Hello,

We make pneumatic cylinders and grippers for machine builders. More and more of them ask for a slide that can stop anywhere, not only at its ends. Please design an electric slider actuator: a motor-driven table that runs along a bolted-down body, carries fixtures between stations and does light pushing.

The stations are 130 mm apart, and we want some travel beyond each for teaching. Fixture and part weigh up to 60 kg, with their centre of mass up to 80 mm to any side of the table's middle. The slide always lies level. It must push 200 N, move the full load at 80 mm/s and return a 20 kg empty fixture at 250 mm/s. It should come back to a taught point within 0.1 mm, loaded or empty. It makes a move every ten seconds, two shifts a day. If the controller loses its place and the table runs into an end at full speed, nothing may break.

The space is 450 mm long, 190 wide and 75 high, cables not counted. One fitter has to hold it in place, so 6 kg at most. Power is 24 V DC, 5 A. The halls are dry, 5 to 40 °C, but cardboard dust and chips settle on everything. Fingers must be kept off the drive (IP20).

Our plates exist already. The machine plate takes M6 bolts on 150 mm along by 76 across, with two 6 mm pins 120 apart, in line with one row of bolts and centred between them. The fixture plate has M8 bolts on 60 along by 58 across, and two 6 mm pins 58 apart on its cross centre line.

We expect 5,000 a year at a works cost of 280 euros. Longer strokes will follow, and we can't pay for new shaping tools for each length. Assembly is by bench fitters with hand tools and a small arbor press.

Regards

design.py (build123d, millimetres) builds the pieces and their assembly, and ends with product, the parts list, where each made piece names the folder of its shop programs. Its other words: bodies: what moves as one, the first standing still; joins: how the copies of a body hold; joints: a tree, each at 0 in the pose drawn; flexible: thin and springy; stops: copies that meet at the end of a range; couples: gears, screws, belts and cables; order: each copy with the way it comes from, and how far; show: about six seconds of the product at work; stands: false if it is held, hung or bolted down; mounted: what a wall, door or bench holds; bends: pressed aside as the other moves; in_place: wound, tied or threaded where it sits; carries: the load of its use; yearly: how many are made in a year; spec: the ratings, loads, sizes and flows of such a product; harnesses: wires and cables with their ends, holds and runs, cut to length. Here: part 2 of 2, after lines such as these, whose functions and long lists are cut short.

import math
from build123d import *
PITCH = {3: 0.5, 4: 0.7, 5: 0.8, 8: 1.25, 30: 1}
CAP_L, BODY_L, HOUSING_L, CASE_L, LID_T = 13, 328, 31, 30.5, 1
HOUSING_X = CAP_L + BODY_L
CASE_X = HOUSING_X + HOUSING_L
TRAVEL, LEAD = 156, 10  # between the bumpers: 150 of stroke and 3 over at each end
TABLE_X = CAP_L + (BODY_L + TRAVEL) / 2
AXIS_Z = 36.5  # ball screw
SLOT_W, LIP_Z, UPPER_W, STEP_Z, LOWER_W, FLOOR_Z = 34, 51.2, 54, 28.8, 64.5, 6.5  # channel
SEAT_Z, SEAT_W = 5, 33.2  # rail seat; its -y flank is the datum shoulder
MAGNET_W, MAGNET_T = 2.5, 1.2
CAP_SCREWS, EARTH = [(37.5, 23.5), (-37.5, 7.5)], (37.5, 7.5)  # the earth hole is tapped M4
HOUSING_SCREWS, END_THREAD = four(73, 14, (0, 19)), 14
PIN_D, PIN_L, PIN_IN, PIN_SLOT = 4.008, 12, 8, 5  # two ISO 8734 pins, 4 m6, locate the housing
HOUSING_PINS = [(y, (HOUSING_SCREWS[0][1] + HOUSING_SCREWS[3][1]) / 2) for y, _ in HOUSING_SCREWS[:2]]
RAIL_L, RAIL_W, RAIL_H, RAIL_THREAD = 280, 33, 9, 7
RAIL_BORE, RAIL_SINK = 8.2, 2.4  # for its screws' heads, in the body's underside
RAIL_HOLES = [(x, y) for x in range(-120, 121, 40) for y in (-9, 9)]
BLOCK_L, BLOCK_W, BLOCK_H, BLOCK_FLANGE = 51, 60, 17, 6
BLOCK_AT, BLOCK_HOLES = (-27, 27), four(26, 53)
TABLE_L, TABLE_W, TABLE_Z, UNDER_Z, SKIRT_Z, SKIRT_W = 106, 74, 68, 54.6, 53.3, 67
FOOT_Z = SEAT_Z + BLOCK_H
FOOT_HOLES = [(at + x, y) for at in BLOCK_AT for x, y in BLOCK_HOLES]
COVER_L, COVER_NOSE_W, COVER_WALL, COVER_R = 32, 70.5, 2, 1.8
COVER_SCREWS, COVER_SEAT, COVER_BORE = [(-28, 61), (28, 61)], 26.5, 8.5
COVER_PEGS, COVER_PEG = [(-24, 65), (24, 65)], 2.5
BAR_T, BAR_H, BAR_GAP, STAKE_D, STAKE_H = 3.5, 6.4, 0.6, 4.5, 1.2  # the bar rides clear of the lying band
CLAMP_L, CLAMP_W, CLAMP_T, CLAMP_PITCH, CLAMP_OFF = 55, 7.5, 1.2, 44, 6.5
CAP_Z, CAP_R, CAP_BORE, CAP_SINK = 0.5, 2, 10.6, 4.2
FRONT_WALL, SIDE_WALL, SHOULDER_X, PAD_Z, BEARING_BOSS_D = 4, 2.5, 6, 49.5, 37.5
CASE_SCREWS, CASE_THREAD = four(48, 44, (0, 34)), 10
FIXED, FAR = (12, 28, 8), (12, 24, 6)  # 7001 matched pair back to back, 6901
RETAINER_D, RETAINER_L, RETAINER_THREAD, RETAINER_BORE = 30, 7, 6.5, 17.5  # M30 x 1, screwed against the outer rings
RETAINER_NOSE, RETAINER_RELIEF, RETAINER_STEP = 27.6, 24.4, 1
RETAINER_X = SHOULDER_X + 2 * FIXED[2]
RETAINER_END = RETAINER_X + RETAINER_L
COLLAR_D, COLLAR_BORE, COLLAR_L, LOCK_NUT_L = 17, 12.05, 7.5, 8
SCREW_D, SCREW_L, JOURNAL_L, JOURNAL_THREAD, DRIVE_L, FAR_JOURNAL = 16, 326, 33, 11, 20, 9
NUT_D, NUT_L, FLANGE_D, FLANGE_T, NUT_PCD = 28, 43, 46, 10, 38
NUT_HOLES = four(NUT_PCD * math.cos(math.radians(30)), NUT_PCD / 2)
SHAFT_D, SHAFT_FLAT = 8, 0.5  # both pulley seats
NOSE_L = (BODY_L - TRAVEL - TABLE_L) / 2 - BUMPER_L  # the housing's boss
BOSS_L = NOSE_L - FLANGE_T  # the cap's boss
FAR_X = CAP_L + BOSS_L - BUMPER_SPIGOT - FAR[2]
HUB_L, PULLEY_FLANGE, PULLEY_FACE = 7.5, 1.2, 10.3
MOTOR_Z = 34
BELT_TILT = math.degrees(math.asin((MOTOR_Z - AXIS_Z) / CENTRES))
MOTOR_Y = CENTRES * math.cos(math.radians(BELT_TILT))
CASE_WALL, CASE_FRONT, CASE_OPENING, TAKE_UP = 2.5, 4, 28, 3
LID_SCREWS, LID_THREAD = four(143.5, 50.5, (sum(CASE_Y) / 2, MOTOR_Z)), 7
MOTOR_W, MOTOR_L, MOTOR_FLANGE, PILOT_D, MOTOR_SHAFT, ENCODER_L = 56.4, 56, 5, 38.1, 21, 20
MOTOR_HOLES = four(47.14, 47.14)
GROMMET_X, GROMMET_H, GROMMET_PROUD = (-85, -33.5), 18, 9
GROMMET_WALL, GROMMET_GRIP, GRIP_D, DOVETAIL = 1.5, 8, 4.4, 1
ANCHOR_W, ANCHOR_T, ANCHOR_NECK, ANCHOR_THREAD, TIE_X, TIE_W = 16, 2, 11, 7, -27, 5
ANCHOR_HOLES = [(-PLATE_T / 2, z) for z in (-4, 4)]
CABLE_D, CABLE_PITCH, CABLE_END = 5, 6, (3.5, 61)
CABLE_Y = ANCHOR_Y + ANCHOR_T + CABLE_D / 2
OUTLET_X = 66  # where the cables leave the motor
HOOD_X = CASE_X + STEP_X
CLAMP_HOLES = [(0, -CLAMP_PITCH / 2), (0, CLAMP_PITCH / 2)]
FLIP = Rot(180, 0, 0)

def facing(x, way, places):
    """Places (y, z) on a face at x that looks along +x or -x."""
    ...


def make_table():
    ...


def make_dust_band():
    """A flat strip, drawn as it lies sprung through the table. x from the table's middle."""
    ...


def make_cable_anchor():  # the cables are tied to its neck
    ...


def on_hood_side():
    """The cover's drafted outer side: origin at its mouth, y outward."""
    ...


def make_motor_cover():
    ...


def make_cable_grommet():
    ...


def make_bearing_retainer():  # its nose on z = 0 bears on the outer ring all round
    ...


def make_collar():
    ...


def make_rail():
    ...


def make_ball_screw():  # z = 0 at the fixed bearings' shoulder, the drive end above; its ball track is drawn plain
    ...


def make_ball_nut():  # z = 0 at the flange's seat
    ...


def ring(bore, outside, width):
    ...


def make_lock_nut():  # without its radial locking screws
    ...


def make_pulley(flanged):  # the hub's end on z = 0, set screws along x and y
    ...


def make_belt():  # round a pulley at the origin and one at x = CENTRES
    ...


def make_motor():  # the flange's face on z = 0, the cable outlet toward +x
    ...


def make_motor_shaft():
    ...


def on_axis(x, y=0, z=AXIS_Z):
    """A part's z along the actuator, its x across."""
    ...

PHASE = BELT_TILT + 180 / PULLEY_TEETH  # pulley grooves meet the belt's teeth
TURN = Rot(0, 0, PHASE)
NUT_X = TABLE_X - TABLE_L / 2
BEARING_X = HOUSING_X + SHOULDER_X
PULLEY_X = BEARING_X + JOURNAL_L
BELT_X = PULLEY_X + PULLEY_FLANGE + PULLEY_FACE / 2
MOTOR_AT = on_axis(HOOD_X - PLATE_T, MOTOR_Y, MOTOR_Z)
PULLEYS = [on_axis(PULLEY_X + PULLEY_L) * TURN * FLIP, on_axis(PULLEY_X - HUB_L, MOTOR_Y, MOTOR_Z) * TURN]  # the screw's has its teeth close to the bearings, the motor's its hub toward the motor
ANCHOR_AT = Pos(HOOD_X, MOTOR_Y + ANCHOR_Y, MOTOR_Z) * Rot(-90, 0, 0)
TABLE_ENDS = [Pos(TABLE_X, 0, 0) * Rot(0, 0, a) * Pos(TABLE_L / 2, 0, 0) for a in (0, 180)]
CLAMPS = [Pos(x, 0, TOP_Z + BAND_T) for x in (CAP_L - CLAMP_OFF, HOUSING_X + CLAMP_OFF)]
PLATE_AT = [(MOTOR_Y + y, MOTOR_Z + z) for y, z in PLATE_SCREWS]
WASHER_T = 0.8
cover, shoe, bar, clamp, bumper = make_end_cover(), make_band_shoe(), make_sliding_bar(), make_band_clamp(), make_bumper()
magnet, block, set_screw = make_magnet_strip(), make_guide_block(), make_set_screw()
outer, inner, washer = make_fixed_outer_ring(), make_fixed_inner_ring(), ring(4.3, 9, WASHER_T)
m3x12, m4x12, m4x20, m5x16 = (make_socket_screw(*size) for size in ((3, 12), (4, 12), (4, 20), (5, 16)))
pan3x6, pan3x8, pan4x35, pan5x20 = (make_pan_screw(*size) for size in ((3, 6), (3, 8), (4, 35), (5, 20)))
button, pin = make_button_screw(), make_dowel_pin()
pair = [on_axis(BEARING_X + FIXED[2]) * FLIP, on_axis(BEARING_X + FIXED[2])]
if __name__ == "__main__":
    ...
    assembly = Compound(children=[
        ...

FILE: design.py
        Pos(HOOD_X, MOTOR_Y, MOTOR_Z) * make_motor_cover(),  # Motor cover-1
        Pos(HOOD_X, MOTOR_Y, MOTOR_Z) * on_hood_side() * make_cable_grommet(),  # Cable grommet-1
        ANCHOR_AT * make_cable_anchor(),  # Cable anchor-1
        Pos(TABLE_X, 0, 0) * make_table(),  # Table-1
        *[end * cover for end in TABLE_ENDS],  # End cover
        *[end * shoe for end in TABLE_ENDS],  # Band shoe
        *[end * Pos(COVER_L - COVER_WALL - BAR_T / 2, 0, 0) * bar for end in TABLE_ENDS],  # Sliding bar
        Pos(TABLE_X, 0, 0) * make_dust_band(),  # Dust band-1
        *[at * clamp for at in CLAMPS],  # Band clamp
        *[Pos(CAP_L, y, 0) * magnet for y in (SLOT_W / 2, -SLOT_W / 2 - MAGNET_W)],  # Magnet strip
        *[at * bumper for at in (on_axis(CAP_L + BOSS_L), on_axis(HOUSING_X - NOSE_L) * FLIP)],  # Bumper
        Pos(CAP_L + BODY_L / 2, 0, SEAT_Z) * make_rail(),  # Rail-1
        *[Pos(TABLE_X + x, 0, SEAT_Z) * block for x in BLOCK_AT],  # Guide block
        on_axis(BEARING_X) * TURN * make_ball_screw(),  # Ball screw-1
        on_axis(NUT_X) * FLIP * make_ball_nut(),  # Ball nut-1
        *[at * outer for at in pair],  # Fixed outer ring
        *[at * inner for at in pair],  # Fixed inner ring
        on_axis(HOUSING_X + RETAINER_X) * make_bearing_retainer(),  # Bearing retainer-1
        on_axis(HOUSING_X + RETAINER_X) * make_collar(),  # Collar-1
        on_axis(HOUSING_X + RETAINER_X + COLLAR_L) * make_lock_nut(),  # Lock nut-1
        on_axis(FAR_X) * ring(16.4, *FAR[1:]),  # Far outer ring-1
        on_axis(FAR_X) * ring(FAR[0], 15.8, FAR[2]),  # Far inner ring-1
        *[on_axis(HOUSING_X - PIN_IN, y, z) * pin for y, z in HOUSING_PINS],  # Dowel pin
        MOTOR_AT * make_motor(),  # Motor-1
        MOTOR_AT * TURN * make_motor_shaft(),  # Motor shaft-1
        PULLEYS[0] * make_pulley(flanged=False),  # Screw pulley-1
        PULLEYS[1] * make_pulley(flanged=True),  # Motor pulley-1
        *[at * Rot(0, 0, a) * Pos(SHAFT_D / 2 - flat + 4, 0, HUB_L / 2) * Rot(0, 90, 0) * set_screw
          for at in PULLEYS for a, flat in ((0, SHAFT_FLAT), (90, 0))],  # Set screw
        on_axis(BELT_X) * Rot(0, 0, BELT_TILT) * make_belt(),  # Belt-1
        *[Pos(CAP_L + BODY_L / 2 + x, y, RAIL_SINK) * FLIP * button for x, y in RAIL_HOLES],  # Rail screw
        *[Pos(TABLE_X + x, y, FOOT_Z - BLOCK_FLANGE) * FLIP * m3x12 for x, y in FOOT_HOLES],  # Block screw
        *[on_axis(NUT_X - FLANGE_T, y, AXIS_Z + z) * FLIP * m4x20 for y, z in NUT_HOLES],  # Nut screw
        *[end * at * pan4x35 for end in TABLE_ENDS for at in facing(COVER_SEAT, 1, COVER_SCREWS)],  # Cover screw
        *[at * pan5x20 for at in facing(CAP_SINK, -1, CAP_SCREWS)],  # Cap screw
        *[at * Pos(x, y, CLAMP_T) * pan3x6 for at in CLAMPS for x, y in CLAMP_HOLES],  # Clamp screw
        *[at * m5x16 for at in facing(HOUSING_X + FRONT_WALL, 1, HOUSING_SCREWS)],  # Housing screw
        *[at * m4x12 for at in facing(CASE_X + CASE_FRONT, 1, CASE_SCREWS)],  # Case screw
        *[at * washer for at in facing(HOOD_X + CASE_FRONT, 1, PLATE_AT)],  # Plate washer
        *[at * m4x12 for at in facing(HOOD_X + CASE_FRONT + WASHER_T, 1, PLATE_AT)],  # Plate screw
        *[MOTOR_AT * Pos(x, y, -MOTOR_FLANGE) * FLIP * m4x12 for x, y in MOTOR_HOLES],  # Motor screw
        *[at * pan3x6 for at in facing(CASE_X + CASE_L + LID_T, 1, LID_SCREWS)],  # Lid screw
        *[ANCHOR_AT * Pos(x, y, ANCHOR_T) * pan3x8 for x, y in ANCHOR_HOLES],  # Anchor screw
    ])


def copies(name, first, last=None):
    """Copies 1 to first, or first to last."""
    return [f"{name}-{n}" for n in (range(first, last + 1) if last else range(1, first + 1))]


def made(folder, material, finish, **more):
    return {"folder": folder, "material": material, "finish": finish, **more}


def unit(name, material, finish, grams, threads=()):
    return {"bought": name, "material": material, "finish": finish, "grams": grams, "threads": list(threads)}


def thread(male, d, pitch, start, end):
    return {"male": male, "d": d, "pitch": pitch, "from": start, "to": end}


def put(names, way, travel, **more):
    return {"put": [names] if isinstance(names, str) else names, "from": way, "travel": travel, **more}


def cable(name, kind, z, cores):
    """One of the two cables: from the motor through the grommet, tied to the anchor, and on to the controller."""
    y = MOTOR_Y + CABLE_Y
    return {"name": name, "after": "Anchor screw-2",
            "ends": {"motor": {"on": "Motor-1", "by": "lead", "at": [HOOD_X - OUTLET_X, y, z], "out": [1, 0, 0]},
                     "out": {"by": "open", "at": [HOOD_X + CABLE_END[0], MOTOR_Y + CABLE_END[1], z], "out": [0, -1, 0]}},
            "holds": {"grip": {"by": "Cable grommet-1", "at": [HOOD_X + GROMMET_X[1] - GROMMET_GRIP / 2, y, z], "along": [1, 0, 0]},
                      "tie": {"tie": "Cable anchor-1", "at": [HOOD_X + TIE_X, y, z], "along": [1, 0, 0]}},
            "runs": [["motor", 28.5, "grip", 10.5, "tie", 46.5, "out"]],
            "cables": [{"kind": kind, "d": CABLE_D, "from": "motor", "to": "out", "finish": "black rubber",
                        "cores": [[net, str(n), str(n), colour, amps] for n, (net, colour, amps) in enumerate(cores, 1)]}]}


GUIDE = "wide profile rail 33 x 280, size 17, tapped M4 from below, with two flanged carriages, 5 kN each"
SCREW = "ball screw and nut 16 x 10, thread 326 long, slim flange, 7 kN"
BEARING = "angular contact bearing 7001, 12 x 28 x 8, 30 deg, sealed both sides, P5, matched pair DB, light preload"
MOTOR = "NEMA 23 stepper motor with encoder of 1000 lines and index pulse, 56 x 76, D shaft 8, 1.2 N m, 24 V 2.8 A"
PULLEY = "timing pulley HTD 3M, 24 teeth, 9 mm belt, bore 8"
HUB_THREADS = [thread(False, 4, PITCH[4], [4 * x, 4 * y, HUB_L / 2], [8 * x, 8 * y, HUB_L / 2]) for x, y in ((1, 0), (0, 1))]
X, BACK, SIDE, UP, DOWN = [1, 0, 0], [-1, 0, 0], [0, 1, 0], [0, 0, 1], [0, 0, -1]
ON_FLAT, ABOVE, BELOW = ([0, math.cos(math.radians(PHASE + a)), math.sin(math.radians(PHASE + a))] for a in (0, 90, -90))
TURNS = TRAVEL / LEAD * 360

product = {
    "name": "Ball screw slider actuator with parallel motor",
    "yearly": 5000,
    "pieces": {
        "Body": made("body", "aluminium 6063-T6", "#9b9b9b anodised aluminium"),
        "End cap": made("end_cap", "aluminium A380", "#9b9b9b paint"),
        "Drive housing": made("drive_housing", "aluminium A380", "#606060 paint", threads=[
            thread(False, RETAINER_D, PITCH[RETAINER_D], [RETAINER_END, 0, AXIS_Z], [RETAINER_END - RETAINER_THREAD, 0, AXIS_Z])]),
        "Pulley case": made("pulley_case", "aluminium A380", "#606060 paint"),
        "Case lid": made("case_lid", "aluminium 5052-H32", "#606060 paint"),
        "Motor plate": made("motor_plate", "aluminium 6061-T6", "aluminium"),
        "Motor cover": made("motor_cover", "PC-ABS", "#d2d2d2 plastic"),
        "Cable grommet": made("cable_grommet", "rubber NBR", "black rubber"),
        "Cable anchor": made("cable_anchor", "galvanised steel DX51D", "zinc steel"),
        "Table": made("table", "aluminium 6063-T6", "#a3a7c2 anodised aluminium"),
        "End cover": made("end_cover", "PBT-GF30", "#a3a7c2 plastic", set=True),
        "Band shoe": made("band_shoe", "acetal (POM)", "white plastic"),
        "Sliding bar": made("sliding_bar", "PA6", "white plastic"),
        "Dust band": made("dust_band", "stainless spring steel 301", "#9b9b9b stainless steel", flexible=True),
        "Band clamp": made("band_clamp", "stainless steel 304", "#9b9b9b stainless steel"),
        "Bumper": made("bumper", "rubber PU", "#c8962c rubber"),
        "Bearing retainer": made("bearing_retainer", "free-cutting steel 11SMnPb30", "blackened steel", threads=[
            thread(True, RETAINER_D, PITCH[RETAINER_D], [0, 0, RETAINER_STEP], [0, 0, RETAINER_L])]),
        "Collar": made("collar", "free-cutting steel 11SMnPb30", "blackened steel"),
        "Magnet strip": unit("self-adhesive magnet strip 2.5 x 1.2 x 328", "ferrite magnet", "black plastic", 3.6),  # rubber-bonded
        "Rail": unit(GUIDE, "bearing steel", "ground steel", 600, [thread(False, 4, PITCH[4], [x, y, 0], [x, y, RAIL_THREAD]) for x, y in RAIL_HOLES]),
        "Guide block": unit(GUIDE, "bearing steel", "ground steel", 130),
        "Ball screw": unit(SCREW, "bearing steel", "bright steel", 520, [
            thread(True, SCREW_D, LEAD, [0, 0, 0], [0, 0, -SCREW_L]),
            thread(True, FIXED[0], 1, [0, 0, JOURNAL_L], [0, 0, JOURNAL_L - JOURNAL_THREAD])]),
        "Ball nut": unit(SCREW, "bearing steel", "grey steel", 170, [thread(False, SCREW_D, LEAD, [0, 0, FLANGE_T], [0, 0, FLANGE_T - NUT_L])]),
        "Fixed outer ring": unit(BEARING, "bearing steel 100Cr6", "ground steel", 10),
        "Fixed inner ring": unit(BEARING, "bearing steel 100Cr6", "ground steel", 11),
        "Far outer ring": {"bought": "BEARING 6901"},
        "Far inner ring": {"bought": "BEARING 6901"},
        "Lock nut": unit("precision lock nut M12 x 1, 22 x 8, radial screws", "alloy steel 42CrMo4", "blackened steel", 16,
                         [thread(False, FIXED[0], 1, [0, 0, 0], [0, 0, LOCK_NUT_L])]),
        "Dowel pin": unit("hardened dowel pin 4 m6 x 12, steel, ISO 8734", "hardened steel, 60 HRC", "ground steel", 1.2),
        "Motor": unit(MOTOR, "laminated steel", "black paint", 780),
        "Motor shaft": unit(MOTOR, "stainless steel 303", "ground steel", 13),
        "Screw pulley": unit(PULLEY + ", no flanges", "aluminium 6061", "aluminium", 12, HUB_THREADS),  # so that the belt slides on
        "Motor pulley": unit(PULLEY + ", two flanges", "aluminium 6061", "aluminium", 14, HUB_THREADS),
        "Belt": {**unit("timing belt round-tooth 3 mm, 9 wide, endless, 228 long, 76 teeth", "rubber", "black rubber", 4.5), "flexible": True},  # glass-corded
        # The bearing retainer and the set, rail, block, nut and cover screws go in with threadlocker
        "Set screw": {"bought": "ISO4026 M4x4"},
        "Rail screw": {"bought": "ISO7380 M4x8"},
        "Block screw": {"bought": "ISO4762 M3x12"},
        "Nut screw": {"bought": "ISO4762 M4x20"},
        "Cover screw": {"bought": "ISO7045 M4x35"},
        "Cap screw": {"bought": "ISO7045 M5x20 8.8"},  # they take the far bumper's blow; tightened to 4 N m
        "Clamp screw": {"bought": "ISO7045 M3x6"},
        "Housing screw": {"bought": "ISO4762 M5x16"},
        "Case screw": {"bought": "ISO4762 M4x12"},
        "Plate washer": {"bought": "ISO7089 M4"},
        "Plate screw": {"bought": "ISO4762 M4x12"},
        "Motor screw": {"bought": "ISO4762 M4x12"},
        "Lid screw": {"bought": "ISO7045 M3x6"},
        "Anchor screw": {"bought": "ISO7045 M3x8"},
    },
    "bodies": {
        "frame": ["Body-1"],
        "rotor": ["Motor shaft-1", "Motor pulley-1", *copies("Set screw", 3, 4)],
        "screw": ["Ball screw-1", "Screw pulley-1", *copies("Set screw", 2), *copies("Fixed inner ring", 2), "Collar-1", "Lock nut-1",
                  "Far inner ring-1"],
        "carriage": ["Table-1", *copies("Guide block", 2), *copies("Block screw", 8), "Ball nut-1", *copies("Nut screw", 4),
                     *copies("End cover", 2), *copies("Cover screw", 4), *copies("Band shoe", 2), *copies("Sliding bar", 2)],
    },
    "joins": [
        ["Bumper-1", "End cap-1", "press"], ["Bumper-2", "Drive housing-1", "press"],
        *[[f"End cover-{n}", f"Sliding bar-{n}", "stake"] for n in (1, 2)],
        *[[strip, "Body-1", "glue"] for strip in copies("Magnet strip", 2)],
        *[["Dust band-1", strip, "magnet"] for strip in copies("Magnet strip", 2)],
        *[[bearing, "Ball screw-1", "press"] for bearing in copies("Fixed inner ring", 2)],
        ["Far outer ring-1", "End cap-1", "press"], *[[pin, "Body-1", "press"] for pin in copies("Dowel pin", 2)],
        ["Motor cover-1", "Motor plate-1", "snap"],
    ],
    "joints": [
        {"name": "motor", "type": "hinge", "on": "frame", "moves": "rotor", "at": [PULLEY_X, MOTOR_Y, MOTOR_Z], "axis": X, "range": [0, TURNS]},
        {"name": "screw", "type": "hinge", "on": "frame", "moves": "screw", "at": [BEARING_X, 0, AXIS_Z], "axis": X},
        {"name": "table", "type": "slide", "on": "frame", "moves": "carriage", "at": [TABLE_X, 0, FOOT_Z], "axis": X, "range": [-TRAVEL, 0]},
    ],
    "couples": [
        {"follows": "screw", "drive": "motor", "between": ["Screw pulley-1", "Motor pulley-1"], "belt": "Belt-1"},
        {"follows": "table", "drive": "screw", "ratio": -LEAD / 360, "between": ["Ball nut-1", "Ball screw-1"]},
    ],
    "stops": [{"joint": "table", "at": 0, "between": ["Table-1", "Bumper-2"]}, {"joint": "table", "at": -TRAVEL, "between": ["Ball nut-1", "Bumper-1"]}],
    "bends": [["Dust band-1", other] for other in copies("Band shoe", 2) + copies("Sliding bar", 2)],
    "harnesses": [
        cable("Motor cable", "4x0.34 cable", MOTOR_Z - CABLE_PITCH / 2,
              [("A+", "brown", 2.8), ("A-", "red", 2.8), ("B+", "orange", 2.8), ("B-", "yellow", 2.8)]),
        cable("Encoder cable", "8x0.14 screened cable", MOTOR_Z + CABLE_PITCH / 2,
              [("+5V", "brown", 0.1), ("0V", "black", 0.1), ("EA+", "red", 0.02), ("EA-", "white", 0.02), ("EB+", "orange", 0.02), ("EB-", "grey", 0.02),
               ("EZ+", "yellow", 0.02), ("EZ-", "blue", 0.02)]),
    ],
    "order": [
        put("Body-1", UP, 60),
        put(copies("Magnet strip", 2), UP, 10), put(copies("Dowel pin", 2), X, 15),
        {"group": "guide", "steps": [  # blocks and rail are pushed against their datum shoulders while they are screwed
            put(["Rail-1", *copies("Guide block", 2)], UP, 20), put("Table-1", UP, 20), put(copies("Block screw", 8), DOWN, 30)]},
        put("@guide", X, 320),
        put(copies("Rail screw", 14), DOWN, 15),
        put(["Ball screw-1", "Ball nut-1"], BACK, 410),
        put("Band shoe-1", X, 40), put("Band shoe-2", BACK, 20),
        {"put": ["Dust band-1"], "in_place": "threaded"},
        {"group": "near cover", "steps": [put("End cover-1", UP, 20), put("Sliding bar-1", BACK, 35)]},
        {"group": "far cover", "steps": [put("End cover-2", UP, 20), put("Sliding bar-2", X, 35)]},
        {"put": ["@near cover"], "path": [[COVER_PEG + 0.5, 0, 0], [0, 0, 20]]}, {"put": ["@far cover"], "path": [[-COVER_PEG - 0.5, 0, 0], [0, 0, 20]]},
        put(copies("Cover screw", 2), X, 45), put(copies("Cover screw", 3, 4), BACK, 45),
        {"group": "housing", "steps": [put("Drive housing-1", X, 40), put("Bumper-2", BACK, 10)]},
        put("@housing", X, 100), put(copies("Housing screw", 4), X, 50),
        # The press backs the screw at its far end; the nut is still loose, so its balls carry nothing
        put(["Fixed outer ring-1", "Fixed inner ring-1"], X, 60), put(["Fixed outer ring-2", "Fixed inner ring-2"], X, 55),
        put("Bearing retainer-1", X, 45), put("Collar-1", X, 45), put("Lock nut-1", X, 40),
        put(copies("Nut screw", 4), BACK, 205),  # tightened through the open end, with the table at the fixed bearings
        {"group": "cap", "steps": [put("End cap-1", BACK, 30), put(["Far outer ring-1", "Far inner ring-1"], X, 20), put("Bumper-1", X, 10)]},
        put("@cap", BACK, 30), put(copies("Cap screw", 2), BACK, 25),  # tightened with the table at this end
        put(copies("Band clamp", 2), UP, 15), put(copies("Clamp screw", 4), UP, 20),
        put("Screw pulley-1", X, 25), put("Set screw-1", ON_FLAT, 10), put("Set screw-2", BELOW, 10),
        put("Pulley case-1", X, 30), put(copies("Case screw", 4), X, 45),
        {"group": "motor", "steps": [
            put(["Motor-1", "Motor shaft-1"], BACK, 20), put("Motor pulley-1", X, 25),
            put("Set screw-3", ON_FLAT, 10), put("Set screw-4", ABOVE, 10),
            put("Motor plate-1", X, 35), put(copies("Motor screw", 4), BACK, 80)]},
        put("@motor", BACK, 30),
        put(copies("Plate washer", 4), X, 30), put(copies("Plate screw", 4), X, 40),
        # An endless belt: hooked over the motor's pulley, slid onto the screw's and tensioned before the plate screws are tight
        {"put": ["Belt-1"], "in_place": "wound"},
        put("Case lid-1", X, 10), put(copies("Lid screw", 4), X, 10),
        put("Cable grommet-1", SIDE, 15), put("Cable anchor-1", SIDE, 15), put(copies("Anchor screw", 2), SIDE, 15),
        put("Motor cover-1", BACK, 100),
    ],
    "show": [{"move": {"motor": TURNS}, "seconds": 2.5}, {"move": {"motor": TURNS / 2}, "seconds": 1.5}, {"move": {"motor": 0}, "seconds": 1.5}],
    "stands": False,
    "mounted": ["Body-1"],
    "carries": [{"on": ["Table-1"], "newtons": 700}],
    "spec": {
        "size": [405, None, TABLE_Z], "grams": 5000, "volts": 24, "watts": 100, "ip": 20,
        "mates": [["Motor plate-1", "NEMA 23 mount"], ["Table-1", "M8"], ["End cap-1", "M4"],
                  ["Drive housing-1", "housing seat 7001"], ["End cap-1", "housing seat 6901"]],
        "work": [{"drive": "motor", "by": "motor", "out": "table", "travel": 150, "newtons": 235, "rated": 600}],  # running torque, half of holding
        "loads": [{"on": "Table-1", "newtons": 235, "way": X}],
    },
}
